Subject: Two-armed robot for our travelling technology shows

Hello,

We run hands-on shows about the home computer years, in schools and museums. We need a vintage-looking two-armed home robot: a round drive base, a turning ring of eight service modules above it, then a body with two arms and a round head. Smooth pale shells, green eyes, no mechanism on show. We expect to take 30 a year.

It works indoors on hard floors, among children. With its arms at its sides it should stay within 850 mm high and 450 mm wide. One person loads it into a car, so we ask for 14 kg. It should drive at 0.25 m/s or more, and stand safely on a 1:12 ramp with both hands loaded. Each hand lifts 0.3 kg at 550 mm from the shoulder and grips things up to 55 mm wide. The body should bow by 15 degrees, leaving at least 25 mm for fingers between body and ring.

Raised arms must stay up when power is cut. A touch anywhere round the base must be noticed, and an attendant on either side must be able to stop all motion.

The ring must bring any module round to the front. It carries speech, two motion sensors and a smoke sensor, and modules must come out singly. The robot runs on 24 V and charges from our 5.5 x 2.1 mm coaxial plug, centre positive. Teachers connect through a 9-pin serial socket. It should last an hour between charges, mostly standing still.

It is a middle-priced product: cost matters, but so do looks and repair. Our maker is a small-batch machine builder with sheet metal, machining, welding, printing, plastics, painting and electronics benches, and the usual outside suppliers for castings, mouldings, springs, gears and heat treatment.

Regards,
Show operations

## Design

**What the arms ask of everything below them**

I allow 1.2 kg for an upper arm with its motors, 0.45 kg for a forearm and 0.35 kg for a hand. The arm measures 259 + 213 + 150 = 622 mm from shoulder to grip. Held level with 0.3 kg, it loads the shoulder with (0.3 x 0.622 + 0.35 x 0.54 + 0.45 x 0.36 + 1.2 x 0.13) x 9.81 = 6.8 Nm. Two arms forward make 13.6 Nm. These loads size the joints, the waist and the stance.

**1. Stand on a diamond, with the batteries at the back.**
Two driven wheels and one rear ball would be simplest. But at an estimated 16 kg plus 0.6 kg of payload (163 N), two level arms shift the weight forward by 13.6 / 163 = 83 mm, past the axle, and the robot would fall on its face. So there is a ball 147 mm before the axle and another 147 mm behind. The front one is rigid. The rear one is sprung against its own nut, so it takes no load off the wheels on a level floor, and it yields up to 8 mm. Two skids, 2 mm clear of the floor, widen the diamond toward the front corners. The two 1 kg batteries stand behind the axle, with their common centre 85 mm from it.

Each wheel motor gives 1.3 Nm at a 50 mm radius, or 26 N. A 1:12 ramp asks about 14 N from the pair.

**2. Turn the ring alone, round a fixed column.**
Turning ring and torso together would send the arms' tipping load through the turning joint. Instead a 40 x 1.5 mm steel tube rises from the chassis and carries the torso. The ring rides on three rollers at about 139 mm radius and has only its own weight to bear. Stops limit it to ±170 degrees. The furthest module sits 157.5 degrees from the front, so every one can reach it, and a cable with nearly two loose turns replaces a slip ring.

**3. Use one self-holding drive for ten joints.**
A planetary gearmotor of about 390:1 would lift the arm (6.8 / (0.025 x 0.7)), but weight could drive it backwards, so the loaded joints would need brakes. A single-start worm with a 4.8 degree lead angle holds without current. One milled carrier, with its worm, bushes and thrust bearings, serves all ten joints; only motor and wheel change. Rated torque is motor torque x gearhead x teeth x 0.32:

| Joint | Needs, Nm | Gives, Nm |
|---|---|---|
| Shoulder pitch, 60 teeth | 6.8 | 0.025 x 24 x 60 x 0.32 = 11.5 |
| Shoulder swing, 40 teeth | 6.8 x sin 20° = 2.3 when bowed | 7.7 |
| Elbow, 40 teeth | 2.5 | 4.3 |
| Wrist, 28 teeth | 0.7 | 1.1 |

Head turn and nod use the wrist's motor and tooth count. The 0.7 kg head sits about 40 mm above its pin, so it asks at most 0.7 x 9.81 x 0.04 = 0.3 Nm.

**4. Bow with a screw.**
At full bow the shoulders come 225 x sin 20° - 52 x cos 20° = 28 mm before the waist's pivot. Two level arms, 45 N with their payload, then ask 13.6 + 45 x 0.028 = 14.9 Nm. The strongest worm unit gives 11.5, so it loses. An M10 lead screw on a 95 mm lever is rated at 23 Nm, or 23 / 0.095 = 242 N. The pivot lies 60 mm before the column's axis, just behind the chest's lower edge. That edge therefore drops little: the gap over the modules closes from 35 to 29 mm at the full 20 degrees.

**5. Hang each arm on a hollow post.**
The post turns in two 6804 bearings, 16 mm between centres. They take 6.8 / 0.016 = 425 N each, against a static rating above 2 kN. A fork on top holds the pitch wheel. Where the post passes the shoulder ball's slot it is a blade 7.6 mm thick but 20 mm deep in the arm's bending plane. Rubber lips narrow the 14 mm slot to 8 mm. Paired aluminium plates carry the loads of upper arm and forearm, so their shells only cover them. The hand has no plates: its printed shells are its structure.

**6. Keep the fingers parallel.**
Two links guide each finger, and a screw nut works their cranks. The rated 200 N on the nut gives 100 x 9.4 / 48 = 20 N at each finger. Holding 0.3 kg between two pads at a friction of 0.4 takes 3.7 N. The pads open to 64 mm at their tips.

**7. Let touch and stop work without the arms' controllers.**
Eight hinged bumpers surround the base. A switch at every seam feels both neighbours. Two latching knobs, one on each flank, break the motor relay's coil circuit.

**8. Spread the electronics, and thread the joints.**
Six boards share power and an RS-485 bus, and a seventh lights the eyes. An arm board in each upper arm keeps the leads of that arm's five motors out of the shoulder. Cables pass through the hollow posts and shafts, and limited travel makes slip rings needless. All motors at their ratings draw 8.8 A, behind a 15 A fuse.

**Making 30 a year**

- Most shells: PA12, powder printed and painted. A mould for each would serve 180 pieces a year at most, and often only 30. Printing also forms bosses and catches in the same piece.
- Torso halves and plain modules: filament printed in PETG and ABS, filled, then given the same paint. The torso exceeds the maker's powder bed.
- Frames: laser-cut sheet, bent where needed. Bush seats and dowel holes are reamed. A milled slot for the second dowel absorbs errors in hole spacing.
- Shoulder beam and worm carriers: milled 6061. Posts and joint shafts: turned and milled 7075.
- Column: steel tube, welded to its foot and gusset.
- Tyres: moulded rubber. Visor: vacuum-formed clear PETG.
- Bought: motors, bearings, batteries, ball casters, potentiometers, sensors, and the throated bronze worm wheels.

**Putting it together, and getting back in**

1. Fit column, casters, switches and wheel drives to the chassis.
2. Add the deck with its board, ring motor and rollers; then the bumpers.
3. Lower the ring over the column; click in the modules; fit the collar.
4. Pin the waist levers to the column, hang the torso frame, and fit its front shell.
5. Build each arm on the bench with its cables threaded. Slip its post into the beam; a dog-point screw and the wheel's set screw hold it.
6. Drop in the head, then its set screw and clip.
7. Hook on the torso back. Load the batteries from below.

To change a module, slacken the collar's screw, slide the collar up 12 mm, lift the module until its catches let go, draw it outward and unplug any leads. The torso back comes off with two screws under the stop knobs.

**Check against the brief**

- Height 850 mm: met, 761 mm. Width 450 mm: met, 387 mm over the forearms' caps.
- 14 kg: missed. The estimate is 16 kg. Taking out the batteries leaves 16 - 2 = 14 kg plus the changes below, and means tipping the robot to unscrew its hatch. Could two people lift it instead?
- 0.25 m/s: met by calculation, 0.30 m/s.
- Loaded on a 1:12 ramp (4.8 degrees): missed in the worst posture. I estimate 9 degrees upright with full reach to the worst side, but 3 degrees if fully bowed too. The controller must trade reach for bow; to be tested. A second circuit with its own sensors must block postures below 10 degrees, the usual tilt test for appliances; this costs reach. The wheels have no brakes, so whether they hold there without power is also to be tested. Both need brakes that spring shut without power and together hold the ramp's 14 N, but slip below 163 x tan 10° = 29 N, or a sudden stop could tip the robot. At a sharp ramp foot the rear ball would need 147 / 12 = 12 mm of travel and has 8, so the wheels can lift off: the foot must be eased until the ball has 13 mm and a softer spring, to be worked out: 13 mm would leave the present one 25 - 13 = 12 mm, and its eight coils of 1.6 mm fill 12.8 mm. The skirt, 174 mm behind the axle, needs 174 / 12 = 14.5 mm there, and the tyres squash a little, so it clears the floor by 16 mm; 13 mm would scrape.
- 0.3 kg at 550 mm: met by calculation, at 622 mm; whether the tilt circuit leaves 550 mm toward the worst side is to be tested. Grip of 55 mm: met, 64 mm.
- Bow of 15 degrees: met, 20. Finger gap of 25 mm: met under the body's shell at full bow, 29 mm over the modules and 26 mm over the fixed collar. A collar that reached up to 300 mm would come within about 21 mm of the body's floor, so it ends 12 mm lower, at 288 mm: with 21 mm across and 4 + 12 = 16 mm in height, the gap is √(21² + 16²) = 26 mm. Fingers can still pass it into the body's open floor, where the torso's plates shear past the waist levers, so a soft mesh bellows, which lets the boards' cooling air through, must close that opening; whether its folds leave 25 mm is to be tested. Inside that opening the gap is missed: the plates' lower corners pass the collar's edge 54 - 43 = 11 mm across and 309 - 288 = 21 mm in height, or √(11² + 21²) = 24 mm away, so the collar must end another 2 mm lower. With the body upright, the end of the waist's lead screw comes down to 301 - 288 = 13 mm above the collar, so it also needs a fixed guard that keeps fingers from under it.
- Arms stay up without power: expected from the worms; to be tested under vibration.
- Stop on either side: met on level floors, since either knob cuts power to every motor; on a ramp it also takes the wheel brakes, to be tested. Touch all round: a switch at every seam; the force, and touches near the bumpers' hinged top edge, to be tested. A push at the hinge turns nothing, so that edge and the fixed rim above it need a contact strip.
- Any module to the front, single removal, speech and sensors: met.
- 24 V, charging plug and serial socket: met, but the plug must come from a lead-acid charger, since the robot has none aboard. The socket's centre must be wired positive, which the model doesn't show. As other supplies fit the socket too, a charging circuit must guard the batteries against overcharging.
- One hour: to be tested, with 2.6 Ah.
- Indoor hard floors: suited; the skids' 2 mm clearance rules out thick carpet.
- Among children: not shown for the arms. At twice its rating, where its current is limited, a shoulder can press 2 x 11.5 / 0.259 = 89 N at the elbow, and its worm holds a trapped hand even without power. A safe force must be worked out and the current limits set to it, and the arms need a hand release.
- Pale shells, green eyes: met. Hidden mechanism: missed at the grippers, whose links show, and above the collar, where 306 - 288 = 18 mm of the column shows until the waist has its bellows. Soft gaiters must cover the links; the grip then needs testing.
- 30 a year: processes chosen for it. Price: not costed; parts and labour must be priced before release.

Known weak spots: the controller must also keep the arms off torso and head. Motor bridges on the axis and arm boards may overheat if all are held at their ratings; their heat must be worked out, and the boards given more copper if they run too hot. Some printed seats and the waist levers have less play than their tolerances and may need fitting by hand. A few leads share a plug type and must be marked.

None of the changes still needed is in the model that follows. It can't be released without the tilt circuit, brakes, rear ball travel, waist bellows, contact strips, charging circuit, gaiters, lower collar, screw guard, and the arms' force limits and release. The weight needs your answer first.

design.py (build123d, millimetres) builds the pieces and their assembly, and ends with product, the parts list, where each made piece names the folder of its shop programs. Its other words: bodies: what moves as one, the first standing still; joins: how the copies of a body hold; joints: a tree, each at 0 in the pose drawn; stops: copies that meet at the end of a range; loops: pins that close a linkage; couples: gears, screws, belts and cables; followers: pushed along until they touch; rolls: how it runs on the floor; springs: their two ends; cables: drawn only; order: each copy with the way it comes from, and how far; show: about six seconds of the product at work; along: threaded on before the wire is fixed; limbs: a latch, tab or flap that bends as part of its piece; yearly: how many are made in a year; spec: the ratings, loads, sizes and flows of such a product; drives: what moves each axis; tools: tool points with their payload; tolerances: datums, sizes and fits that matter, by piece. Part 1 of 5:

FILE: design.py
"""Modulus"Moddy": a two-armed home robot on a round drive base, with a turning ring of eight service modules."""
import functools
import math
from collections import defaultdict

from build123d import *


# ---------------------------------------------------------------- sizes

# Fits and fasteners
RUN, TIGHT, LEAD = 0.05, 0.04, 0.3  # taken off a shaft that runs; put on a bush that is pressed in; the chamfer of a bore
PIN_UNDER, PIN_SEAT, SEAT_UNDER = 0.07, 0.1, 0.02  # under size: a joint pin, the hole that it is pressed into, a dowel's or bearing's seat
PLATE, ARM_PLATE = 2, 3  # frame plates, chassis, deck and brackets; the upper arm's plates
ROLLED = {PLATE: 0.11, ARM_PLATE: 0.15}  # how far sheet of that thickness strays, plus or minus
CLEAR = {2: 2.4, 2.5: 2.9, 3: 3.4, 4: 4.5, 5: 5.5}
PITCH, TAP_DEPTH = {2: 0.4, 2.5: 0.45, 3: 0.5, 4: 0.7, 5: 0.8, 10: 1.5}, {2: 4, 3: 8, 4: 10, 5: 12}
PILOT, PETG_PILOT = {2.2: 1.7, 2.9: 2.2}, 2.5  # for thread-forming screws; stiff PETG takes a wider one
CLINCH_D, CLINCH_M4_D, INSERT = 4.2, 5.4, (5, 6)  # the holes for self-clinching M3 and M4 parts, and for a heat-set M4 insert
DOG_D, DOG_L, DOG_SCREW = 3.5, 2.5, (5, 8)  # ISO 4028 M5 x 8: its point stands in the groove of a bearing spacer
KEY, KEY_L, KEY_FLOOR, KEYWAY_W, KEY_SCREW = 3, 16, 4.7, 3.03, (4, 5)  # DIN 6885, sunk less than usual since the shafts are hollow; the floor counts from the axis
HEAD_POCKET, BOSS_D = (6.2, 3), 6.6  # round the long screws of the shells
SHAFT_D, PIN_D, DOWEL_D, CABLE_BORE = 12, 8, 4, 7.5
BUSH_FLANGE, BUSH = 2.4, {SHAFT_D: (15, 20), PIN_D: (11, 15)}  # bore: seat, flange
ANODISED_D, BUSH_OVER = SHAFT_D - PIN_UNDER, 0.03  # a journal before its hard coat; what a shaft bush loses of its bore as it is pressed in
PIN_L, SHORT_PIN_L, WAIST_PIN_L = 45, 16, 70
POT_D, POT_H, POT_EAR, POT_ROTOR_D = 25, 6.5, 20, 16
BOARD_T, BOARD_LIFT, BOARD_EDGE = 1.6, 4, 4
BOARDS = {"Main board": (130, 76), "Axis board": (104, 46), "Arm board": (104, 46), "Torso board": (104, 46), "Ring board": (80, 44), "Eye board": (132, 53)}
AXIS_SOCKETS = {"bus": (-52, 6.5), 1: (-52, -9), 2: (52, -7), 3: (52, 7), 4: (27, -7), 5: (27, 7)}  # they lie flat and open toward the board's ends
SOCKETS = {  # where the plugs sit
    "Main board": {"right wheel": (-42, -30), "trunk signals": (-17, -30), "trunk": (-3, -30), "ring": (12, -29.5), "left wheel": (29.5, -30), "ring motor": (47, -30), "battery": (56, 24), "index": (59, -22),
                   **{f"bumper {k}": (59, 10 - 8 * k) if k < 4 else (-59, 8 * k - 46) for k in range(8)}},
    "Axis board": AXIS_SOCKETS, "Arm board": AXIS_SOCKETS,
    "Torso board": {"trunk": (-40, 0), "trunk signals": (-47.5, 0), "left stop": (-36, -15), "right stop": (-36, 15), "torso": (-26, 9), "left": (-14, 9), "right": (-2, 9), "eyes": (42, 8), "display": (42, -8)},
    "Ring board": {"ring": (-34.5, 0), "speaker": (-24, 17), "doppler 1": (-13, 17), "doppler 2": (-1, 17), "smoke": (11, 17), "jack": (-24, -17), "switch": (-13, -17), "serial": (-1, -17),
                   "spare 1": (12, -17.5), "spare 2": (25, -17.5)},
    "Eye board": {"eyes": (19, -14)}}
AMPS = {"Shoulder motor": (1, 0.25), "Waist motor": (1, 0.25), "Elbow motor": (0.5, 0.5), "Small motor": (0.22, 1.1), "Roll motor": (0.07, 3.6), "Gripper motor": (0.16, 1.5),
        "Wheel motor": (0.6, 0.43), "Ring motor": (0.28, 0.91)}  # rated current; ohms of the shunt that measures it, and limits its bridge to twice that

# The worm unit that ten joints share: the worm lies along x, the wheel's middle is at x = 0
MODULE, PRESSURE_ANGLE, BACKLASH, MESH_PLAY = 1, 20, 0.08, 0.2  # spur gears stand MESH_PLAY modules further apart than their pitch circles
WORM_D, WORM_PLAY = 12, 0.08
HELIX = math.degrees(math.asin(MODULE / WORM_D))
WORM_LEAD = math.pi * MODULE / math.cos(math.radians(HELIX))
WORM_OUTLINE = [(13, -8.5), (14, -8), (14, 7), (9.2, 7), (9.2, 12), (12, 12), (12, 17.5), (11.1, 17.95)]
SHIM_T = 0.5  # DIN 988 6 x 12: each unit's shim is chosen from 0.1 to 1 in steps of 0.05, so that its worm has 0.02 to 0.07 of end play
WORM_THREAD, WORM_SCREW_Z = (-8.5, 7), 15.2
THRUST_D, THRUST_T, THRUST_WASHER = 12, 4.5, 1.3  # F6-12M
FRAME_GAP = 25  # between the two plates of a link
CARRIER_X, WINDOW_X, WINDOW_W, WINDOW_R, RAIL_H = (-16, 28), (-13, 23), 18, 3, 12
CARRIER_SCREWS, GREASE_HOLE_X = (-7, 13), 4
WORM_BUSH_D, WORM_BUSH_L, WORM_BUSH_BORE, WORM_BUSH_FLANGE = 8, 2.6, 6.03, (9.6, 0.6)  # the thin bush closes to 6 as it is pressed in; its flange stops it short of the window
WORM_BUSH_X = (CARRIER_X[0], WINDOW_X[1] + 3)  # the faces that the flanges stop on
CARRIER_DOWELS, CARRIER_DOWEL = (-1.5, 19), (3, 6)  # they set the centre distance: tight in the carrier, a slip fit in plate or beam
DOWEL_SLOT_PLAY = 0.6  # the dowel at the mesh stands in a hole; the one toward the motor in a slot along the worm, so much longer than wide
MOTOR_SHAFT_D, MOTOR_SCREWS, MOTOR_PILOT = 6, 19, (10, 1.2)
TEETH = {"pitch": 60, "large": 40, "small": 28}
WHEEL_FACE, WHEEL_HUB_D, WHEEL_HUB_Z, WHEEL_SCREW_Z = 8, 23, 12.4, 8.2
THROAT_R, THROAT_RISE = 7.5, 0.5  # the gaps of a throated wheel curve round a hob a little larger than the worm; its rim rises toward both faces
FLAT, CAN_FLATS = 0.5, 12  # depth of the flats for set screws and potentiometers; across the flats of the smallest motors
MOTORS = {35: (26, 32, 76), 28: (24, 24.4, 66), 24: (20, 22, 50), 16: (18, 15.5, 46)}  # gearhead diameter: its length, the can's diameter, the whole length

# Base
BASE_R, SKIRT_R, SKIRT_Z, SKIRT_WALL = 175, 172, (16, 127.5), 2  # the skirt clears the foot of a 1:12 ramp
BUMPERS, BUMPER_SPAN, PAD_SPAN, PAD_Z = 8, 44.4, 12.6, (17, 124)
SIDE_PANEL_SPAN, SIDE_PANEL_Z = 10, (76, 119)  # sunk into the pad over each wheel
LEAF_W, LEAF_T, BUMPER_SCREW, BUMPER_TRAVEL, FOOT_ANGLES = 30, 2.4, (148, 9), 3.5, (5, BUMPER_SPAN / 2)  # the feet run out to the seams
SKIRT_SPLAY = 2  # the skirt widens downward about its mid height, so that a wall meets a bumper's foot, all through its travel
CHASSIS_R, CHASSIS_Z, DECK_R, DECK_Z = 163, 16, 166, 126  # undersides
RIM_R, RIM_H, RIM_EDGE, RIM_SCREW_R = (156, SKIRT_R), 12, 2, 161.5
PILLAR_D, PILLAR_AT = 10, (106, 45)
TYRE_D, TYRE_W, TYRE_BORE, HUB_D, WHEEL_X = 100, 22, 84.1, 84, 124.6
AXLE_X, AXLE_PIN_X, GEAR_PIN_X = (93.5, 141), 135, 114
BRACKET_X, BRACKET, BRACKET_SCREW = (99, 122), (50, 76, 18), (11, 18)  # outer faces; width, height, foot
PINION_TEETH, AXLE_TEETH, RING_TEETH, SPUR_X = 18, 45, 120, 101.5
PINION, AXLE_GEAR = (7.5, 14, 13), (8, 18, 18.2)  # face, hub diameter, whole length
BATTERY, BATTERY_Y, SPACER_D = (178, 35, 60), 85, 6  # sealed lead, 12 V 2.6 Ah; both stand behind the axle, against the arms' weight
STRAP_W, STRAP_T, STRAP_FOOT, STRAP_SCREW, STRAP_X = 16, 1, 14, 8, 52
HATCH_LAP, HATCH_SCREW = 3, (76, 43)
FUSE_HOLDER, FUSE_AT, BATTERY_LEAD_D = (32, 22, 13), (-15, 69), 2.7
BATTERY_TIES, SWITCH_TIE = ((32, -12), (32, 30)), (86, 40)  # under the deck
CASTER_Y, CASTER_BALL, CASTER_BODY, CASTER_STUD, CASTER_TRAVEL = 147, 30, (36, 10.5, 35), (6, 40), (0, 8)  # body: diameter, from, to above the floor
WELL_PLAY, WELL_WALL, WELL_ROOF, WELL_EAR, CASTER_SCREW = 0.4, 2, 4, (14, 5), 28
CASTER_SPRING = dict(wire=1.6, outer=16, active_coils=6, free_length=35, fitted_length=25)  # 37 N, borne by the stud's nut
SKID_AT, SKID_D, SKID_TIP_D, SKID_CLEAR = (103, -109), 24, 8, 2
SWITCH, SWITCH_R, SWITCH_SCREW, SWITCH_ROLLER = (10, 20, 6.4), 153, 4.75, (4.8, 6.5)  # the roller's diameter, and its place along the case
COLUMN_D, COLUMN_WALL, COLUMN_TOP, COLUMN_PORTS, PORT_D = 40, 1.5, 350, (96, 200), 16
TRUNK_D, BUS_D, PORT_X = 6.5, 4, 3  # the cables in the column
TRUNK_TURN, TRUNK_Y = (16, 190, 108), 10  # the trunk's loose turn: radius, start, rise; where it passes behind the lock pins
FOOT_D, FOOT_T, FOOT_SCREW_R, KEEL = 76, 5, 30, (120, 48, 10, 2.5)  # the keel's reach, its heights at root and tip, its thickness
MAIN_BOARD_Y, RING_MOTOR_ANGLE, INDEX_R, MAGNET = -80, 120, 88, (6, 3)
ROLLER_D, ROLLER_R, ROLLER_ANGLES, ROLLER_BLOCK, ROLLER_SCREW = 13, 134, (60, 180, 300), (12, 24, 12), 8

# Module ring; its angles count from the front toward the robot's left
CARRIER_R, CARRIER_Z, CARRIER_T = 168, 141.5, 8
CARRIER_SLOT = (154, 13, 28)  # radius, width and angle of the lightening slots outside the rollers' track
RING_FOOT_R, RING_TOP_R, RING_INNER_R, RING_TOP = 169.5, 145.5, 46, 271
MODULES, MODULE_GAP, MODULE_WALL, MODULE_EDGE = 8, 3, 2, 2.5
VENTS, VENT, VENT_AT, VENT_PITCH = 5, (4, 36), (107, 238), 8  # slots in a plain module's flanks, open to the seams
RING_STOP, RING_STOP_R, PEG_ANGLE = (8, 10), 150.5, -22.5
CATCH_R, CATCH_W, CATCH_T, CATCH_RIB, CATCH_SLOT, BARB, BARB_RAMP = 105, 20, 4.5, 20, 6, 0.8, 0.5  # the ramp lets go at a firm pull
RING_HUB_D, RING_BORE, RING_GEAR_SCREW_R, KEEPER_D, KEEPER_H = 52, 40.3, 38, 57, 10
SPEAKER_ANGLE, SOCKET_ANGLE, PANEL_ANGLE = -22.5, -157.5, -112.5
BOARD_ANGLE, RING_BOARD_R, DOPPLER_ANGLES, SMOKE_ANGLE, SENSOR_R, SENSOR_SCREW, SENSOR_BOSS, ACCESS_ANGLE = 22.5, 110, (67.5, -67.5), 157.5, 120, 20, 9, 112.5
SPEAKER_Z, SPEAKER_D, SPEAKER_SEAT, SPEAKER_EAR, GRILLE_D, GRILLE_SLOTS, GRILLE_PITCH = 208, 57, 7, 34, 60, 9, 6.6
SOCKET_Z, PANEL_Z, PANEL, PANEL_DEPTH, PANEL_SCREW = 197, 197, (70, 48, 2), 4.5, 30
SERIAL_AT, ROCKER_AT, SERIAL_SCREW = (-8, 10), (10, -11), 12.5
COLLAR_D, COLLAR_FLANGE, COLLAR_Z = 90, (104, 5.5), (271.5, 288)  # it ends low, so that a full bow leaves 26 mm to the torso's floor
COLLAR_HUB_Z, COLLAR_SCREW_Z, COLLAR_BOSS_R = 286, 281, 28.5

# Waist and torso frame
WAIST_AT, LOCK_Z, NUT_AT, TRUNNION_Z = (-60, 330), (316, 340), (35, 346), 370  # the pivot lies just behind the chest's lower edge, so that a full bow leaves 29 mm over the modules
LEVER_T, NUT_D, NUT_JOURNAL_D, WAIST_THREAD, WAIST_SPACER_D = 2.5, 18, 10, (10, 1.5), 16
SPINE_GAP, TRUNNION_PLAY = 50, 0.8  # the trunnion floats between its two bushes, and follows the lead screw's nut
TRUNNION = (SPINE_GAP - 2 * BUSH_FLANGE - TRUNNION_PLAY, 30, 12)
WEB_Y, WEB_Z, WEB_SCREW_Y, WEB_SCREW_Z, WEB_PORT = (-30, -14), (353, 455), -20, (361, 398, 434), (12.1, 392)
SPINE_DEPTH, SPINE_SCREWS, SPINE_BOLT_X = 30, ((13, 481), (28, 465)), 10
BEAM_Y, BEAM_Z, BEAM_END_R, BEAM_FLOOR = (-31, 5.5), (459, 487), 19, 5
BEAM_POCKET_X, BEAM_POCKET_Y, BEAM_POCKET_R, BEAM_EAR_R, BEAM_SCREW_X, BEAM_PORT_D = (43, 92), (-27, 2), 5.5, 4.5, 28, 26
BEAM_WINDOW = (36, 14, 5.5, (0, -20))
BEARING, BEARING_INNER_D, SPACER_GROOVE = (20, 32, 7), 23.8, (30.3, 3.6)  # 6804
CRADLE_T, CRADLE_RIM, CRADLE_W = 2.5, (27, 1.5), 34
SWING_TILT, TORSO_BOARD_Z = 15, 397
NECK_POSTS, NECK_PLATE_Z = ((-36, -13), (36, -13), (-18, 26)), 512

# Torso shells
TORSO_R, TORSO_Z, TORSO_WALL, TORSO_EDGE, DOME_R, FLOOR_HOLE_R = 132, (306, 583), 2.4, 2, 62, 75
CHEST_Y, CHEST_SLOPE = -82, 13  # the chest's lower edge, and its lean
RIBS, RIB_ANGLES, RIB_DEPTH = 12, (10, 84), 0.9
SHOULDER, SOCKET_R = (111, -8, 555), 56
POD_X, POD_W, POD_Z, POD_R, POD_EDGE, POD_SEAM = 144, 34, (431, 490), 9, 2.5, (138, 1, 0.6)  # the seam of a pod's cap: place, width, depth
KNOB_AT, KNOB_D, KNOB_H, KNOB_X = (-11, 343), 22, 4.5, 135.5
STOP_SWITCH, STOP_BUSHING, STOP_PLUNGER, STOP_TRAVEL, BACK_SCREW_Z = (14, 12, 8), (6, 7), (3, 11), 1.5, 335  # each side knob is the cap of a stop switch, and hides a screw of the torso's back
HOOK_X, HOOK_T, HOOK_GRIP, HOOK_LIFT = (29, 49), 3.2, 2.5, 3  # the back goes in so much too low, and is lifted to hook behind two ribs of the front
LAP, LAP_Z = 6, (356, 424)  # a lip along each side seam
CHEST_PANEL, CHEST_PANEL_Z, CHEST_SCREW, CHEST_BOSS = (152, 120, 3), 432, (60, -48), 9
STRIP, STRIP_Y, TROUGH, TROUGH_DEPTH, DISPLAY_SCREW = (139, 23, 2), 4, (-23, 27), 6, (55, 23)
NECK_D, NECK_WALL, NECK_TOP, NECK_HOLE_D = 58, 2.5, 632, 50
TONGUE_R, TONGUE_L, TONGUE_Z, TONGUE_SUNK, TONGUE_SCREW_Z = 28, 80, 565, 17, 538

# Head, from the nod axis
NOD_Z, HEAD_R, HEAD_UP, HEAD_FLOOR, HEAD_WALL, HEAD_HOLE_R, HEAD_EDGE = 636, 85, 40, -8, 2.4, 35, 6
VISOR_T, FACE_R, FACE_Y, FACE_WALL, CHIN_R, CHIN_Y = 1.5, 82, -24, 2, 34, -20
MATRIX, MATRIX_DOTS, DOT_PITCH, EYE_Z, EYE_X, EYE_RING = (38.1, 53.3, 8.5), (5, 7), 7.62, 60, 30.5, (38, 13, 1)
EYE_SCREWS = ((-62, -22), (62, -22), (-62, 6), (62, 6))
EAR_R, LOUVRES, LOUVRE_PITCH, LOUVRE_H = 38, 11, 6, 2
NOD_TILT, HEAD_LUG_T, LUG_SCREW, DRIVER_HOLE_D, HEAD_SCREW = 12, 4, (-17.5, 7), 6.5, (52, 8)

# Posts, from the axis of the fork's pin downward
FORK_D, FORK_TOP, FORK_SLOT = 20, 9, 8.1
BLADE_T, BLADE_Z, BLADE_BORE, STEM_BORE = 7.6, (-54, -44), 6, 7  # where a shoulder post passes its ball's slot it is flattened to a blade
SWING_WHEEL_Z, TURN_WHEEL_Z = BEAM_Z[0] - FRAME_GAP / 2 - SHOULDER[2], NECK_PLATE_Z + PLATE + FRAME_GAP / 2 - NOD_Z
POSTS = {"shoulder": dict(slot=-40, dowel=-20, flat=-95, key=SWING_WHEEL_Z + WHEEL_FACE / 2, bore=BLADE_BORE,
                          outline=[(11, -123), (11.95, -122.5), (11.95, -93), (19, -93), (20.01, -92.5), (20.01, -68), (23, -68), (23, -57), (20, -57), (20, 8), (18, 9)]),
         "neck": dict(slot=-25, dowel=-8.5, flat=-115, key=TURN_WHEEL_Z + WHEEL_HUB_Z, bore=CABLE_BORE,
                      outline=[(11, -130), (ANODISED_D, -129.5), (ANODISED_D, -92.5), (16, -92.5), (16, -32), (20, -30), (20, 8), (18, 9)])}

# Arms: x runs along each link, z along its hinges
BALL_R, BALL_SLOT, SLOT_ANGLES = 51, 14, (-160, 8)
LIP_R, LIP_T, SLOT_RAMP = (47.5, 50.5), 3, 3.5  # two black lips leave 8 mm of the slot, too little for a finger; its ends slope over so many degrees
ARM_W, ARM_Y, ARM_WALL, ARM_EDGE, ELBOW, HUB_R = 61, (22, 76), 2.4, 2, (245, 84), 32.5
HUB_CAP, HUB_BLEND = (58, 1.8), 5  # the round caps that stand proud of the links' sides; the blend from a forearm's hub into its bar
CAP_LEG, CAP_LEG_Y, CAP_BARB = (8, 1.2, 8), 21, 0.6  # the elbow cap's legs: width, thickness, length to the barb
ARM_CRANK, ARM_HEEL = ((-22, 31), (32, ARM_Y[1])), ((248, ARM_Y[0]), (270, 44))
ARM_SCREWS, ARM_PEG, ARM_BOARD_X, PITCH_TILT, SEAM = ((8, 51), (246, 34)), (70, 30.5), 160, 10, 0.2
ARM_POSTS = ((52, 66), (98, 30.5), (140, 67), (176, 30.5))  # standoffs tie the two plates along both edges
ARM_CABLE_HOLE, ARM_TIE, FORE_TIES, TIE_MOUNT = (225, 38), (-3.3, 33), ((40, -11.5), (176, -11.5)), (12, 4.5)
FORE_L, FORE_H, FORE_W, FORE_WALL, LINK_GAP = 213, 49, 49, 2, 1
FORE_SCREWS, FORE_RECESS, FORE_POST, FORE_PEG, FORE_FRAME_Z, WRIST_TILT = ((-22, 0), (112, 0)), (22, 10, 3), (36, 0), (178, 9), -6, 22
JOURNAL_D, CLIP_GROOVE = 16, (10, 1.25)  # the shoulder of a joint shaft; the groove of DIN 6799 size 10
ELBOW_FLANGE, ELBOW_SCREW_R, WRIST_FLANGE, WRIST_FLATS = (30, 31.5, 35.5), 11, (26, 24, 28), 20  # diameter, from, to
HAND, HAND_BULGE_R, HAND_WALL, HAND_SCREW = (106, 57, 61), 32, 2.2, (46, 24)
ROLL_MODULE, ROLL_TEETH, ROLL_GEAR_X, ROLL_MOTOR_X, ROLL_POT_X = 0.6, (18, 46), 35, 33, -32
ROLL_GEAR, ROLL_PINION, ROLL_SHAFT_D = (6, 26, 11.9), (7, 8, 7), 3  # face, hub diameter, whole length
YOKE_X, YOKE_WALL = (22, 28), (3, 1.2)  # round the spindle, round the motor
SPINDLE_D, SPINDLE_FLANGE, SPINDLE_FLATS, SPINDLE_BORE = 20, (30, 59.5, 63.5), 24, (15.75, -24)
SLEEVE, SLEEVE_BORE, SLEEVE_X = (24, 6, 28, 2), 20.1, (53, -20)  # seat, its length, flange, its thickness
PALM_X, PALM, PALM_FLOOR_X, PALM_NOTCH_X, PALM_SCREW = (57, 92), (48, 50), 70, 80, (68, 15)
LINK_L, LINK_T, LINK_W, LINK_NECK = 48, 6, 36, (24, 9)
LINK_PIN_D, LINK_BORE, STUB_L = 3, 3.03, 14  # every pivot is reamed: a pin is snug in one piece and runs in the other
OUTER_PIVOT, INNER_PIVOT = (80, 15.5), (83, 7.5)
TAIL_L, TAIL_ANGLE, TAIL_W, KNOB_END_D, GRIP_NUT, GRIP_THREAD = 10, 20, 16, 5, (10, 16, 15), (4, 0.7)
FINGER_L, FINGER_TIP_W, FINGER_INNER, FINGER_SCREW, FINGER_PAD = 42, 28, -11, (24, -6), (10, 4)
TOE = 0.5  # the pads lean in by so much, to meet at their tips first and lie flat under load

RING_POSE, NOD_POSE = 4, 12
POSE = {"right": dict(side=-1, swing=11, pitch=38, elbow=162, wrist=-23, grip=40), "left": dict(side=1, swing=54.5, pitch=17, elbow=75.5, wrist=87.5, grip=0)}
RANGE = dict(ring=(-170, 170), waist=(0, 20), swing=(-10, 90), pitch=(10, 143), elbow=(0, 165), wrist=(-90, 90), roll=(-150, 150), grip=(-1, 42), turn=(-60, 60), nod=(-15, 15))
# The pitch ends where the arm's shell comes to the torso or the head, with the arm swung out; swung forward it has 12 to 130, and the controller keeps the links apart.

# ---------------------------------------------------------------- features

ADD, CUT, KEEP, APART = Mode.ADD, Mode.SUBTRACT, Mode.INTERSECT, Mode.PRIVATE
ALONG_X, ALONG_Y = Plane.YZ, Plane.XZ  # drawn as (y, z) toward +x, and as (x, z) toward -y
FLIP = Rot(180, 0, 0)


def sin(angle):
    return math.sin(math.radians(angle))


def cos(angle):
    return math.cos(math.radians(angle))


def tan(angle):
    return math.tan(math.radians(angle))


def polar(r, angle):
    return r * cos(angle), r * sin(angle)


def bolt_circle(r, count, first=0):
    return [polar(r, first + k * 360 / count) for k in range(count)]


def corners(x, y):
    return [(-x, -y), (x, -y), (x, y), (-x, y)]


def facing(origin, z_dir, x_dir=None):
    return Plane(origin=origin, x_dir=x_dir, z_dir=z_dir).location


def radial(angle):
    """The plane through z that looks outward at that angle from x: drawn as (across, z)."""
    return ALONG_X.rotated((0, 0, angle))


def flat_point(frame, x, y):
    return tuple((frame * Pos(x, y)).position)[:2]


def sector(angle):
    """The frame whose x points outward at that angle from the front."""
    return Rot(0, 0, angle - 90)


def prism(sketch, z0, z1, mode=ADD, on=Plane.XY):
    extrude(on.offset(z0) * sketch, z1 - z0, dir=on.z_dir, mode=mode)


def rod(d, z0, z1, at=((0, 0),), mode=ADD, on=Plane.XY):
    with BuildSketch(mode=APART) as s:
        with Locations(*at):
            Circle(d / 2)
    prism(s.sketch, z0, z1, mode, on)


def bar(x, y, z, mode=ADD):
    with Locations((sum(x) / 2, sum(y) / 2, sum(z) / 2)):
        Box(abs(x[1] - x[0]), abs(y[1] - y[0]), abs(z[1] - z[0]), mode=mode)


def shape(points, radius=0):
    with BuildSketch(mode=APART) as s:
        Polygon(*points, align=None)
        if radius:
            fillet(s.vertices(), radius)
    return s.sketch


def oblong(w, h, radius=0, at=(0, 0)):
    return shape([(at[0] + x, at[1] + y) for x, y in corners(w / 2, h / 2)], radius)


def turned(outline, bore=0, mode=ADD):
    """A body of revolution about z from (diameter, z) points."""
    points = [(bore / 2, outline[0][1]), *((d / 2, z) for d, z in outline), (bore / 2, outline[-1][1])]
    revolve(Plane.XZ * shape(points), Axis.Z, mode=mode)


def bored(d, z0, z1):
    turned([(d + 2 * LEAD, z0), (d, z0 + LEAD), (d, z1 - LEAD), (d + 2 * LEAD, z1)], mode=CUT)


def hollow(outline, bore):
    turned(outline)
    bored(bore, outline[0][1], outline[-1][1])


def pin_outline(d, z0, z1, lead=0.5):
    return [(d - 2 * lead, z0), (d, z0 + lead), (d, z1 - lead), (d - 2 * lead, z1)]


def pitch_r(teeth, module=MODULE, helix=0):
    return teeth * module / cos(helix) / 2


def involute(teeth, module=MODULE, helix=0, shift=0, rise=0):
    """A gear's outline, with a tooth on +x. Its gaps may be shifted outward, and its tips rise."""
    r = pitch_r(teeth, module, helix)
    base, root, tip = r * cos(PRESSURE_ANGLE), r - 1.25 * module + shift, r + module + rise
    roll = lambda q: math.degrees(math.sqrt((q / base) ** 2 - 1) - math.acos(base / q))
    half = lambda q: 90 / teeth - math.degrees((BACKLASH * module / 2 - shift * tan(PRESSURE_ANGLE)) / r) + roll(r) - roll(max(q, base))
    rising, falling = ([polar(q, way * half(q)) for q in radii] for way, radii in ((-1, (root, r + shift, tip)), (1, (tip, r + shift, root))))
    tooth = [Edge.make_three_point_arc(*rising), Edge.make_line(rising[-1], falling[0]), Edge.make_three_point_arc(*falling), Edge.make_line(falling[-1], polar(root, 360 / teeth - half(root)))]
    return Face(Wire([edge.rotate(Axis.Z, k * 360 / teeth) for k in range(teeth) for edge in tooth]))


def blind_thread(d, on, at=((0, 0),)):
    """A tapped hole from that plane inward, with its tap drill running on below."""
    rod(d, 0, TAP_DEPTH[d], at, CUT, on)
    rod(d - PITCH[d], 0, TAP_DEPTH[d] + 2 * PITCH[d], at, CUT, on)


def screw_boss(at, seat, meet, on=Plane.XY):
    """A shell screw's boss from the wall at seat to the seam at meet, with the pocket for the head."""
    way = math.copysign(1, seat - meet)
    rod(BOSS_D, meet, seat - way, [at], on=on)
    rod(9, seat - way * 5, seat - way, [at], on=on)
    rod(3.2, meet - way, seat, [at], CUT, on)
    rod(HEAD_POCKET[0], seat - way * HEAD_POCKET[1], seat + way, [at], CUT, on)


def thread_boss(at, seat, meet, on=Plane.XY):
    """The boss in the other half, which that screw cuts its thread in."""
    way = math.copysign(1, seat - meet)
    rod(BOSS_D, meet, seat - way, [at], on=on)
    rod(PILOT[2.9], meet - way, seat - way * 3, [at], CUT, on)


def board_holes(name):
    if name == "Eye board":
        return list(EYE_SCREWS)
    return corners(*(size / 2 - BOARD_EDGE for size in BOARDS[name]))


def spur_distance(teeth, module=MODULE):
    return sum(pitch_r(z, module) for z in teeth) + MESH_PLAY * module


def centre_distance(teeth):
    return pitch_r(teeth, helix=HELIX) + WORM_D / 2


def carrier_holes(frame, teeth, xs=CARRIER_SCREWS):
    return [flat_point(frame, x, centre_distance(teeth)) for x in xs]


def dowel_seats(frame, size):
    """Where a worm unit's dowels stand: the middle of the hole, and the centres of the slot's two ends."""
    near, far = CARRIER_DOWELS
    return carrier_holes(frame, TEETH[size], (near, far - DOWEL_SLOT_PLAY / 2, far + DOWEL_SLOT_PLAY / 2))


def dowel_slot(start, end):
    with BuildSketch(mode=APART) as s:
        SlotCenterPoint((Vector(start) + Vector(end)) / 2, end, CARRIER_DOWEL[0] + RUN)
    return s.sketch


def dowel_holes(z0, z1, units):
    """The slip fits for the dowels of those worm units, each a frame and its wheel's size."""
    for unit in units:
        at, *ends = dowel_seats(*unit)
        rod(DOWEL_SLIP_D, z0, z1, [at], CUT)
        prism(dowel_slot(*ends), z0, z1, CUT)


def pot_flat(d, ends, angle=0):
    """The flat that turns a potentiometer's rotor, on a shaft about z."""
    prism(Rot(0, 0, angle) * oblong(d / 2, d, at=(0.75 * d - FLAT, 0)), *ends, CUT)


def keyway_outline(start, end):
    """Drawn as (across, z): it runs out past the shaft's end at start, and takes a key up to end."""
    return oblong(KEYWAY_W, end - start + 2 * KEY, 1.4, (0, (start + end) / 2 - KEY / 2))


def keyway(ends, angle=0):
    """Open to the end of a shaft about z, which slides in over the key that its wheel holds."""
    prism(keyway_outline(*ends), KEY_FLOOR, SHAFT_D, CUT, radial(angle))


def pot_holes(frame):
    return [flat_point(frame, x, 0) for x in (-POT_EAR, POT_EAR)]


# Where the worm units lie in their links: the wheel's middle, with the motor toward +x and the worm on +y
PITCH_UNIT = Rot(0, 0, PITCH_TILT)
ELBOW_UNIT = Pos(*ELBOW) * Rot(0, 0, 180)
WRIST_UNIT = Pos(FORE_L, 0) * Rot(0, 0, 180 - WRIST_TILT)
TURN_UNIT = facing((0, 0, 0), (0, 0, -1), (0, 1, 0))
NOD_UNIT = Rot(0, 0, NOD_TILT)
SWING_UNITS = {side: facing((side * SHOULDER[0], SHOULDER[1], BEAM_Z[0] - FRAME_GAP / 2), (0, 0, side), (-side * sin(SWING_TILT), cos(SWING_TILT), 0)) for side in (-1, 1)}
DOWELLED = {"Shoulder beam": [(unit, "large") for unit in SWING_UNITS.values()], "Neck plate": [(TURN_UNIT, "small")], "Head plate": [(NOD_UNIT, "small")],
            "Upper arm plate": [(PITCH_UNIT, "pitch"), (ELBOW_UNIT, "large")], "Forearm plate": [(WRIST_UNIT, "small")]}
HALF_GAP, PLATE_OUT, ARM_OUT = FRAME_GAP / 2, FRAME_GAP / 2 + PLATE, FRAME_GAP / 2 + ARM_PLATE
DOWEL_SLIP_D = CARRIER_DOWEL[0] + SEAT_UNDER
CHASSIS_TOP, DECK_TOP, RING_FOOT = CHASSIS_Z + PLATE, DECK_Z + PLATE, CARRIER_Z + CARRIER_T
AXLE_Z = TYRE_D / 2
WHEEL_MOTOR_Z = AXLE_Z + spur_distance((PINION_TEETH, AXLE_TEETH))
RING_MOTOR = sector(RING_MOTOR_ANGLE) * Pos(spur_distance((PINION_TEETH, RING_TEETH)), 0)
ROLL_OFFSET = spur_distance(ROLL_TEETH, ROLL_MODULE)
BEAM_MID = sum(BEAM_Z) / 2


def chest(z):
    """The plane of the chest at that height: x across, y upward, z outward."""
    return Plane((0, CHEST_Y + (z - TORSO_Z[0]) * sin(CHEST_SLOPE) / cos(CHEST_SLOPE), z), (1, 0, 0), (0, -cos(CHEST_SLOPE), sin(CHEST_SLOPE)))


def module_face(z):
    """The plane that touches a module's sloping face at that height: x across, y upward, z outward."""
    lean = (RING_FOOT_R - RING_TOP_R) / (RING_TOP - RING_FOOT)
    return Plane((RING_FOOT_R - lean * (z - RING_FOOT), 0, z), (0, 1, 0), (1, 0, lean))


# ---------------------------------------------------------------- base

FOOT_HOLES = bolt_circle(FOOT_SCREW_R, 4, 45)
BRACKET_HOLES = [(side * (x - BRACKET_SCREW[0]), way * BRACKET_SCREW[1]) for side in (-1, 1) for x in BRACKET_X for way in (-1, 1)]
BAY = (BATTERY[0] + 1, 2 * BATTERY[1] + 1)  # the opening that the batteries pass through
STRAP_HOLE = BAY[1] / 2 + STRAP_T + STRAP_SCREW
HATCH_HOLES = [(x, BATTERY_Y + y) for x, y in corners(*HATCH_SCREW)]
BUMPER_FRAMES = [sector(k * 360 / BUMPERS) for k in range(BUMPERS)]
SWITCH_FRAMES = [frame * Rot(0, 0, 180 / BUMPERS) * Pos(SWITCH_R, 0, CHASSIS_TOP + SWITCH[2] / 2) * Rot(180 * (k // 2 % 2), 0, 0) * Pos(0, -SWITCH_ROLLER[1], -SWITCH[2] / 2)
                 for k, frame in enumerate(BUMPER_FRAMES)]  # a roller at each seam; four switches are turned over, so that every case lies away from the wheels
SKID_HOLES = [(side * SKID_AT[0], SKID_AT[1]) for side in (-1, 1)]
STOP_ASIDE = RANGE["ring"][1] + 2 * math.degrees(math.asin(RING_STOP[0] / 2 / RING_STOP_R))
RING_STOP_HOLES = [flat_point(sector(PEG_ANGLE + way * STOP_ASIDE), RING_STOP_R, 0) for way in (-1, 1)]
RIM_HOLES = bolt_circle(RIM_SCREW_R, 4, 180 / BUMPERS)
MAIN_BOARD_HOLES = [(x, MAIN_BOARD_Y + y) for x, y in board_holes("Main board")]
ROLLER_FRAMES = [sector(angle) * Pos(ROLLER_R - ROLLER_BLOCK[0] / 2, 0) for angle in ROLLER_ANGLES]
INDEX_FRAME = sector(180) * Pos(INDEX_R, 0)
STRAP_HOLES, CASTER_HOLES = [(0, -STRAP_HOLE), (0, STRAP_HOLE)], [(-CASTER_SCREW, 0), (CASTER_SCREW, 0)]
SWITCH_HOLES, SENSOR_HOLES = ([(0, -y), (0, y)] for y in (SWITCH_SCREW, SENSOR_SCREW))
WELL_D, SPRING_SEAT = CASTER_BODY[0] + WELL_PLAY, CASTER_BODY[2] + CASTER_SPRING["fitted_length"]


def make_chassis():
    """The floor plate, with slots for wheels and casters and the batteries' bay. The fuse is reached through a front window"""
    with BuildPart() as p:
        rod(2 * CHASSIS_R, 0, PLATE)
        prism(oblong(*BAY, 0.5, (0, BATTERY_Y)), 0, PLATE, CUT)
        for side in (-1, 1):
            prism(oblong(TYRE_W + 2.4, 82, 3, (side * (WHEEL_X + TYRE_W / 2), 0)), 0, PLATE, CUT)
            prism(oblong(WELL_D + 0.4, 2 * WELL_D + 0.4, WELL_D / 2, (0, side * (CASTER_Y + WELL_D / 2))), 0, PLATE, CUT)
            prism(shape([(side * x, y) for x, y in ((18, -56), (106, -58), (66, -120), (18, -120))], 6), 0, PLATE, CUT)
            prism(oblong(32, 44, 6, (side * 60, 0)), 0, PLATE, CUT)
        rod(CLEAR[5], 0, PLATE, FOOT_HOLES, CUT)
        rod(CLEAR[4], 0, PLATE, BRACKET_HOLES + corners(*PILLAR_AT) + corners(CASTER_SCREW, CASTER_Y), CUT)
        rod(CLEAR[3], 0, PLATE, [(x, BATTERY_Y + y) for x, y in corners(STRAP_X, STRAP_HOLE)] + SKID_HOLES, CUT)
        rod(CLINCH_M4_D, 0, PLATE, HATCH_HOLES, CUT)
        rod(CLEAR[2], 0, PLATE, [flat_point(frame, *at) for frame in SWITCH_FRAMES for at in SWITCH_HOLES], CUT)
    return p.part


def make_battery_hatch():
    """Closes the bay from below and carries the batteries"""
    (x, y), edge = HATCH_SCREW, BAY[1] / 2 + HATCH_LAP
    quarter = [(x + 8, y + 6), (x - 8, y + 6), (x - 12, edge)]
    half = quarter + [(-x, y) for x, y in quarter[::-1]]
    with BuildPart() as p:
        prism(shape(half + [(-x, -y) for x, y in half], 3), 0, PLATE)
        for side in (-1, 1):
            prism(oblong(60, 52, 6, (side * 38, 0)), 0, PLATE, CUT)
        rod(CLEAR[4], 0, PLATE, corners(*HATCH_SCREW), CUT)
    return p.part


def make_caster_well():
    """Guides a ball unit. The front one is bolted up solid; the rear one slides against a spring, up to the step in the bore"""
    step, room, (ear_w, ear_t) = CASTER_BODY[2] + CASTER_TRAVEL[1], CASTER_SPRING["outer"] + 2, WELL_EAR
    outer, neck = WELL_D + 2 * WELL_WALL, room + 3 * WELL_WALL
    with BuildPart() as p:
        turned([(outer, CHASSIS_TOP), (outer, step + WELL_WALL), (neck, step + 4 * WELL_WALL), (neck, SPRING_SEAT + WELL_ROOF)])
        prism(oblong(2 * CASTER_SCREW + 12, ear_w, 5), CHASSIS_TOP, CHASSIS_TOP + ear_t)
        turned([(WELL_D + 1, CHASSIS_TOP), (WELL_D, CHASSIS_TOP + 0.5), (WELL_D, step), (room, step), (room, SPRING_SEAT)], mode=CUT)
        rod(CASTER_STUD[0] + WELL_PLAY, SPRING_SEAT, SPRING_SEAT + WELL_ROOF, mode=CUT)
        rod(CLEAR[4], CHASSIS_TOP, CHASSIS_TOP + ear_t, CASTER_HOLES, CUT)
    return p.part


def make_caster_spring():
    """On a level floor it only draws the stud's nut onto the well, and takes nothing off the wheels; it yields to a sill"""
    with BuildPart() as p:
        turned([(CASTER_SPRING["outer"], 0), (CASTER_SPRING["outer"], CASTER_SPRING["fitted_length"])], CASTER_SPRING["outer"] - 2 * CASTER_SPRING["wire"])
    return p.part


def make_skid():
    """Hangs just clear of the floor between a wheel and the front ball, and catches the robot when it leans that way"""
    with BuildPart() as p:
        turned([(SKID_TIP_D, SKID_CLEAR), (SKID_D, SKID_CLEAR + 5), (SKID_D, CHASSIS_Z)])
        fillet(p.edges().filter_by(GeomType.CIRCLE).sort_by(Axis.Z)[:2], 4)
        rod(PILOT[2.9], CHASSIS_Z - 9, CHASSIS_Z, mode=CUT)
    return p.part


def make_keel():
    """A gusset from the column toward the front caster, which keeps the floor plate flat when the robot leans. Drawn as (y, z)"""
    reach, root, tip, t = KEEL
    with BuildPart() as p:
        prism(shape([(-COLUMN_D / 2, FOOT_T), (-COLUMN_D / 2, root), (-COLUMN_D / 2 - 4, root), (-reach, tip), (-reach, 0), (-FOOT_D / 2, 0), (-FOOT_D / 2, FOOT_T)]), 0, t)
    return p.part


def make_deck():
    """Steadies the column, and carries the ring's rollers and motor, the main board and the bumpers"""
    with BuildPart() as p:
        rod(2 * DECK_R, 0, PLATE)
        rod(COLUMN_D + 0.3, 0, PLATE, mode=CUT)
        prism(oblong(100, 74, 8, (0, MAIN_BOARD_Y - 12)), 0, PLATE, CUT)
        for side in (-1, 1):
            prism(oblong(62, 62, 8, (side * 105, 0)), 0, PLATE, CUT)
            prism(shape([(side * x, y) for x, y in ((24, 76), (112, 76), (86, 112), (24, 136))], 6), 0, PLATE, CUT)
        rod(CLEAR[4], 0, PLATE, corners(*PILLAR_AT) + RING_STOP_HOLES, CUT)
        rod(MOTOR_PILOT[0] + 0.2, 0, PLATE, [flat_point(RING_MOTOR, 0, 0)], CUT)
        rod(CLEAR[2.5], 0, PLATE, [flat_point(RING_MOTOR, 0, way * MOTOR_SCREWS / 2) for way in (-1, 1)], CUT)
        rod(CLEAR[3], 0, PLATE, RIM_HOLES + [flat_point(frame, BUMPER_SCREW[0], way * BUMPER_SCREW[1]) for frame in BUMPER_FRAMES for way in (-1, 1)], CUT)
        rod(CLEAR[3], 0, PLATE, [flat_point(frame, 0, way * ROLLER_SCREW) for frame in ROLLER_FRAMES for way in (-1, 1)], CUT)
        rod(CLINCH_D, 0, PLATE, MAIN_BOARD_HOLES, CUT)
        rod(CLEAR[2], 0, PLATE, [flat_point(INDEX_FRAME, *at) for at in SWITCH_HOLES], CUT)
    return p.part


PILLAR_OUTLINE = pin_outline(PILLAR_D, 0, DECK_Z - CHASSIS_TOP)


def make_pillar():
    with BuildPart() as p:
        turned(PILLAR_OUTLINE)
        for end, way in ((0, 1), (DECK_Z - CHASSIS_TOP, -1)):
            blind_thread(4, Plane((0, 0, end), (1, 0, 0), (0, 0, way)))
    return p.part


def make_base_rim():
    with BuildPart() as p:
        rod(2 * RIM_R[1], 0, RIM_H)
        fillet(p.edges().sort_by(Axis.Z)[-1], RIM_EDGE)
        rod(2 * RIM_R[0], 0, RIM_H, mode=CUT)
        rod(PILOT[2.9], 0, RIM_H, RIM_HOLES, CUT)
    return p.part


def splayed(r, z):
    return r + (sum(PAD_Z) / 2 - z) * tan(SKIRT_SPLAY)


def arc_band(r0, r1, z0, z1, span, mode=ADD, turn=0, bevel=0):
    """A part of a splayed ring about z, centred on the angle turn."""
    points = [(splayed(r, z), z) for r, z in ((r0, z0), (r1 - bevel, z0), (r1, z0 + bevel), (r1, z1 - bevel), (r1 - bevel, z1), (r0, z1))]
    revolve(Rot(0, 0, turn - span / 2) * (Plane.XZ * shape(list(dict.fromkeys(points)))), Axis.Z, span, mode=mode)


LEAF_ROOT, LEAF_Z, FOOT_Z = BUMPER_SCREW[0] + 5, (DECK_Z - 2 - LEAF_T, DECK_Z - 2), (CHASSIS_Z, CHASSIS_TOP + SWITCH[2] - 1)


def make_bumper():
    """An eighth of the skirt with three pads. It hangs on a leaf under the deck; each foot presses the switch at its seam, then stops on the chassis."""
    inner = SKIRT_R - SKIRT_WALL
    with BuildPart() as p:
        arc_band(inner, SKIRT_R, *SKIRT_Z, BUMPER_SPAN)
        for k in (-1, 0, 1):
            arc_band(inner + 1, BASE_R, *PAD_Z, PAD_SPAN, turn=k * 120 / BUMPERS, bevel=2)
            arc_band(inner - 1, BASE_R - SKIRT_WALL, PAD_Z[0] + 10, PAD_Z[1] - 6, PAD_SPAN - 1.6, CUT, k * 120 / BUMPERS)
        bar((LEAF_ROOT, splayed(inner, LEAF_Z[0]) + 0.5), (-LEAF_W / 2, LEAF_W / 2), LEAF_Z)
        bar((LEAF_ROOT - 10, LEAF_ROOT), (-LEAF_W / 2, LEAF_W / 2), (DECK_Z - 9, DECK_Z))
        rod(PILOT[2.9], DECK_Z - 9, DECK_Z, [(BUMPER_SCREW[0], way * BUMPER_SCREW[1]) for way in (-1, 1)], CUT)
        foot = [(r, z) for r, zs in ((CHASSIS_R + BUMPER_TRAVEL, FOOT_Z[::-1]), (splayed(inner, FOOT_Z[0]) + 0.5, FOOT_Z)) for z in zs]
        for start in (-FOOT_ANGLES[1], FOOT_ANGLES[0]):
            revolve(Rot(0, 0, start) * (Plane.XZ * shape(foot)), Axis.Z, FOOT_ANGLES[1] - FOOT_ANGLES[0])
    return p.part


def make_side_bumper():
    """The eighth over a wheel, with a sunk panel in its middle pad."""
    low, high = SIDE_PANEL_Z
    with BuildPart() as p:
        add(make_bumper())
        arc_band(SKIRT_R - SKIRT_WALL, BASE_R - 1, low - SKIRT_WALL, high + SKIRT_WALL, PAD_SPAN - 1.2)
        arc_band(SKIRT_R, BASE_R + 1, low, high, SIDE_PANEL_SPAN, CUT)
    return p.part


BRACKET_LEG = [(way * y, z) for way in (1, -1) for y, z in ((BRACKET[0] / 2, 0), (BRACKET[0] / 2, 12), (15, 50), (15, BRACKET[1]))[::way]]


def make_axle_bracket():
    """An angle: its leg's outer face lies on x = 0, its foot on z = 0"""
    w, h, foot = BRACKET
    with BuildPart() as p:
        with BuildSketch(mode=APART) as s:
            Polygon((-foot, 0), (0, 0), (0, h), (-PLATE, h), (-PLATE, PLATE), (-foot, PLATE), align=None)
            fillet(s.vertices().sort_by_distance((0, 0))[0], 2 * PLATE)
            fillet(s.vertices().sort_by_distance((-PLATE, PLATE))[0], PLATE)
        prism(s.sketch, -w / 2, w / 2, on=ALONG_Y)
        prism(shape(BRACKET_LEG), -foot, 0, KEEP, ALONG_X)
        rod(CLINCH_M4_D, 0, PLATE, [(-BRACKET_SCREW[0], way * BRACKET_SCREW[1]) for way in (-1, 1)], CUT)
        rod(BUSH[PIN_D][0], -PLATE, 0, [(0, AXLE_Z - CHASSIS_TOP)], CUT, ALONG_X)
        rod(MOTOR_PILOT[0] + 0.2, -PLATE, 0, [(0, WHEEL_MOTOR_Z - CHASSIS_TOP)], CUT, ALONG_X)
        rod(CLEAR[2.5], -PLATE, 0, [(way * MOTOR_SCREWS / 2, WHEEL_MOTOR_Z - CHASSIS_TOP) for way in (-1, 1)], CUT, ALONG_X)
    return p.part

def make_battery_strap():
    """A hat section over both batteries"""
    half, h, t = BAY[1] / 2, BATTERY[2] - PLATE, STRAP_T
    with BuildPart() as p:
        with BuildSketch(mode=APART) as s:
            right = [(half, h), (half, 0), (half + STRAP_FOOT, 0), (half + STRAP_FOOT, t), (half + t, t), (half + t, h + t)]
            Polygon(*right, *[(-y, z) for y, z in right[::-1]], align=None)
            for y, z, r in ((half, h, t), (half + t, h + t, 2 * t), (half, 0, 2 * t), (half + t, t, t)):
                fillet([s.vertices().sort_by_distance((way * y, z))[0] for way in (-1, 1)], r)
        prism(s.sketch, -STRAP_W / 2, STRAP_W / 2, on=ALONG_X)
        rod(CLINCH_D, 0, t, STRAP_HOLES, CUT)
    return p.part


AXLE_OUTLINE = pin_outline(PIN_D - RUN, *AXLE_X)


def make_axle():
    with BuildPart() as p:
        turned(AXLE_OUTLINE)
        rod(3 - SEAT_UNDER, -PIN_D, PIN_D, [(0, GEAR_PIN_X), (0, AXLE_PIN_X)], CUT, ALONG_X)
    return p.part


def make_wheel_hub():
    """A dished wheel with a boss for the cross pin"""
    with BuildPart() as p:
        turned([(HUB_D, 0), (HUB_D, TYRE_W - 1), (HUB_D - 2, TYRE_W)])
        rod(HUB_D - 6, 4, TYRE_W, mode=CUT)
        rod(18, 4, AXLE_X[1] - WHEEL_X)
        for angle in (30, 90, 150):
            prism(Rot(0, 0, angle) * oblong(HUB_D - 4, 2.4), 4, 14)
        rod(14, 0, 4, bolt_circle(26, 6), CUT)
        rod(PIN_D, 0, TYRE_W, mode=CUT)
        rod(3, -9, 9, [(0, AXLE_PIN_X - WHEEL_X)], CUT, ALONG_X)
        rod(5, HUB_D / 2 - 4, HUB_D, [(0, AXLE_PIN_X - WHEEL_X)], CUT, ALONG_X)
    return p.part


def make_tyre():
    with BuildPart() as p:
        rod(TYRE_D, 0, TYRE_W)
        fillet(p.edges().filter_by(GeomType.CIRCLE), 4)
        rod(TYRE_BORE, 0, TYRE_W, mode=CUT)
    return p.part


def spur_gear(teeth, sizes, bore, screw, module=MODULE):
    """Teeth from z = 0, then a hub; a set screw comes from +x."""
    face, hub_d, length = sizes
    with BuildPart() as p:
        prism(involute(teeth, module), 0, face)
        if length > face:
            rod(hub_d, face, length)
        if screw:
            rod(screw, 0, hub_d, [(0, (face + length) / 2)], CUT, ALONG_X)
        bored(bore, 0, length)
    return p.part


def make_pinion():
    return spur_gear(PINION_TEETH, PINION, MOTOR_SHAFT_D, 3)


def make_axle_gear():
    with BuildPart() as p:
        add(spur_gear(AXLE_TEETH, AXLE_GEAR, PIN_D, 0))
        rod(3, -AXLE_GEAR[1], AXLE_GEAR[1], [(0, GEAR_PIN_X - SPUR_X)], CUT, ALONG_X)
    return p.part


def make_column():
    """The fixed tube that carries the waist and leads the cables up"""
    with BuildPart() as p:
        turned([(COLUMN_D, CHASSIS_TOP), (COLUMN_D, COLUMN_TOP)], COLUMN_D - 2 * COLUMN_WALL)
        rod(PORT_D, 0, COLUMN_D, [(0, z) for z in COLUMN_PORTS], CUT, ALONG_Y)
        rod(PIN_D - PIN_SEAT, -COLUMN_D, COLUMN_D, [(0, z) for z in LOCK_Z], CUT, ALONG_X)
    return p.part


def make_column_foot():
    with BuildPart() as p:
        rod(FOOT_D, 0, FOOT_T)
        rod(COLUMN_D + 0.2, 0, FOOT_T, mode=CUT)
        rod(5, 0, FOOT_T, FOOT_HOLES, CUT)
    return p.part


ROLLER_Z = CARRIER_Z - ROLLER_D / 2 - DECK_TOP


def make_roller_block():
    x, y, z = ROLLER_BLOCK
    with BuildPart() as p:
        bar((-x / 2, x / 2), (-y / 2, y / 2), (0, z))
        rod(5, -x, x, [(0, ROLLER_Z)], CUT, ALONG_X)
        rod(3, 0, z, [(0, -ROLLER_SCREW), (0, ROLLER_SCREW)], CUT)
    return p.part


# ---------------------------------------------------------------- module ring

MODULE_ANGLES = [(k + 0.5) * 360 / MODULES - 180 for k in range(MODULES)]
RING_GEAR_HOLES, PEG_HOLE = bolt_circle(RING_GEAR_SCREW_R, 4, 45), flat_point(sector(PEG_ANGLE), RING_STOP_R, 0)
SENSOR_Z = RING_TOP - MODULE_WALL - SENSOR_BOSS
SPEAKER_EARS, PANEL_SCREWS = [(0, -SPEAKER_EAR), (0, SPEAKER_EAR)], [(-PANEL_SCREW, 0), (PANEL_SCREW, 0)]
SERIAL_SCREWS = [(SERIAL_AT[0] + way * SERIAL_SCREW, SERIAL_AT[1]) for way in (-1, 1)]
RING_BOARD, BARB_Z = sector(BOARD_ANGLE) * Pos(RING_BOARD_R, 0), CARRIER_Z - 0.1


def wedge(r0, r1, margin, radius=0):
    """One module's share of the plan between x = r0 and r1, set in from the seams by margin."""
    half = lambda x: (x * sin(180 / MODULES) - margin) / cos(180 / MODULES)
    return shape([(r0, -half(r0)), (r1, -half(r1)), (r1, half(r1)), (r0, half(r0))], radius)


def make_ring_carrier():
    """The grey disc under the modules, with two slots for their catches at each seam."""
    r, width, arc = CARRIER_SLOT
    with BuildSketch(mode=APART) as slot:
        SlotArc(Edge.make_circle(r, start_angle=-arc / 2, end_angle=arc / 2), width)
    with BuildPart() as p:
        rod(2 * CARRIER_R, 0, CARRIER_T)
        rod(RING_HUB_D + 0.2, 0, CARRIER_T, mode=CUT)
        for angle in MODULE_ANGLES:
            if angle != BOARD_ANGLE:
                prism(sector(angle) * wedge(56, 124, 12, 4), 0, CARRIER_T, CUT)
            if angle not in (PEG_ANGLE, ACCESS_ANGLE, BOARD_ANGLE):
                prism(sector(angle) * slot.sketch, 0, CARRIER_T, CUT)
            for way in (-1, 1):
                prism(sector(angle + 180 / MODULES) * oblong(CATCH_W + 0.4, CATCH_SLOT, at=(CATCH_R, way * (MODULE_GAP / 2 + BARB - 0.1 + CATCH_SLOT / 2))), 0, CARRIER_T, CUT)
        rod(CLEAR[4], 0, CARRIER_T, [*RING_GEAR_HOLES, PEG_HOLE], CUT)
        rod(3, 0, CARRIER_T, [flat_point(RING_BOARD, *at) for at in board_holes("Ring board")], CUT)
        rod(10, 0, CARRIER_T, [flat_point(sector(ACCESS_ANGLE), math.hypot(*BUMPER_SCREW), 0)], CUT)  # turned over a bumper's screw, it lets the driver through
        rod(MAGNET[0] + 0.1, 0, CARRIER_T, [flat_point(INDEX_FRAME, 0, 0)], CUT)
    return p.part


def make_ring_gear():
    """Its hub is the ring's centre bush on the column"""
    with BuildPart() as p:
        prism(involute(RING_TEETH), 0, WHEEL_FACE)
        rod(RING_HUB_D, WHEEL_FACE, WHEEL_FACE + CARRIER_T)
        bored(RING_BORE, 0, WHEEL_FACE + CARRIER_T)
        rod(4, 0, WHEEL_FACE, RING_GEAR_HOLES, CUT)
    return p.part


KEEPER_OUTLINE = pin_outline(KEEPER_D, 0, KEEPER_H)


def make_ring_keeper():
    with BuildPart() as p:
        hollow(KEEPER_OUTLINE, RING_BORE)
        rod(4, 0, KEEPER_D, [(0, KEEPER_H / 2)], CUT, ALONG_X)
    return p.part


@functools.cache
def module_skin(inset=0):
    foot, past = RING_FOOT - 2 * inset, 2 * inset
    with BuildPart(mode=APART) as p:
        turned([(2 * (module_face(foot).origin.X - inset), foot), (2 * (module_face(RING_TOP - inset).origin.X - inset), RING_TOP - inset)])
        prism(wedge(RING_INNER_R - past, 200, MODULE_GAP / 2 + inset), foot, RING_TOP, KEEP)
        fillet([e for e in p.edges() if e.center().Z > foot + 1 and e.center().X > RING_INNER_R + 3], MODULE_EDGE - 0.9 * inset)
    return p.part


def module_shell():
    """A wedge, open below and toward the column, with a stout catch under each side wall. The wall is its spring."""
    add(module_skin())
    add(module_skin(MODULE_WALL), mode=CUT)
    a, b, under = MODULE_GAP / 2, MODULE_GAP / 2 + BARB + CATCH_T, BARB_Z
    catch = [(a + BARB, RING_FOOT + CATCH_RIB), (a + BARB, under), (a, under - BARB_RAMP), (a, under - 1), (a + 1, under - 3), (b - 1.5, under - 3), (b, RING_FOOT)]
    for way in (-1, 1):
        prism(shape([(-way * y, z) for y, z in catch]), CATCH_R - CATCH_W / 2, CATCH_R + CATCH_W / 2, on=radial(way * 180 / MODULES))


def make_module():
    """A sensor hangs on the two bosses under its roof, and comes out with it. Room air passes through its flanks."""
    bosses = [(SENSOR_R + x, y) for x, y in SENSOR_HOLES]
    with BuildPart() as p:
        module_shell()
        rod(7, SENSOR_Z, RING_TOP - 1, bosses)
        rod(PILOT[2.9], SENSOR_Z, RING_TOP - MODULE_WALL, bosses, CUT)
        for k in range(VENTS):
            prism(oblong(*VENT, 1.9, (VENT_AT[0] + (k - VENTS // 2) * VENT_PITCH, VENT_AT[1])), -RING_TOP_R / 2, RING_TOP_R / 2, CUT, ALONG_Y)
    return p.part


def make_speaker_module():
    face, ears = module_face(SPEAKER_Z), SPEAKER_EARS
    with BuildPart() as p:
        with BuildPart(mode=APART) as seat:
            rod(GRILLE_D + 3, -SPEAKER_SEAT, 0, on=face)
            rod(7, -SPEAKER_SEAT - 5, 0, ears, on=face)
            rod(SPEAKER_D - 3, -SPEAKER_SEAT, 0, mode=CUT, on=face)
            rod(PILOT[2.9], -SPEAKER_SEAT - 5, -5.5, ears, CUT, face)
            add(module_skin(1), mode=KEEP)
        module_shell()
        add(seat.part)
        for k in range(GRILLE_SLOTS):
            x = (k - GRILLE_SLOTS // 2) * GRILLE_PITCH
            prism(oblong(2.6, 2 * math.sqrt((GRILLE_D / 2) ** 2 - x * x), 1.2, (x, 0)), -SPEAKER_SEAT + 1.4, 1, CUT, face)
    return p.part


def make_socket_module():
    face = module_face(SOCKET_Z)
    with BuildPart() as p:
        module_shell()
        rod(20, -3, -1, on=face)
        rod(16.6, -0.6, 1, mode=CUT, on=face)
        rod(8.3, -4, 1, mode=CUT, on=face)
    return p.part
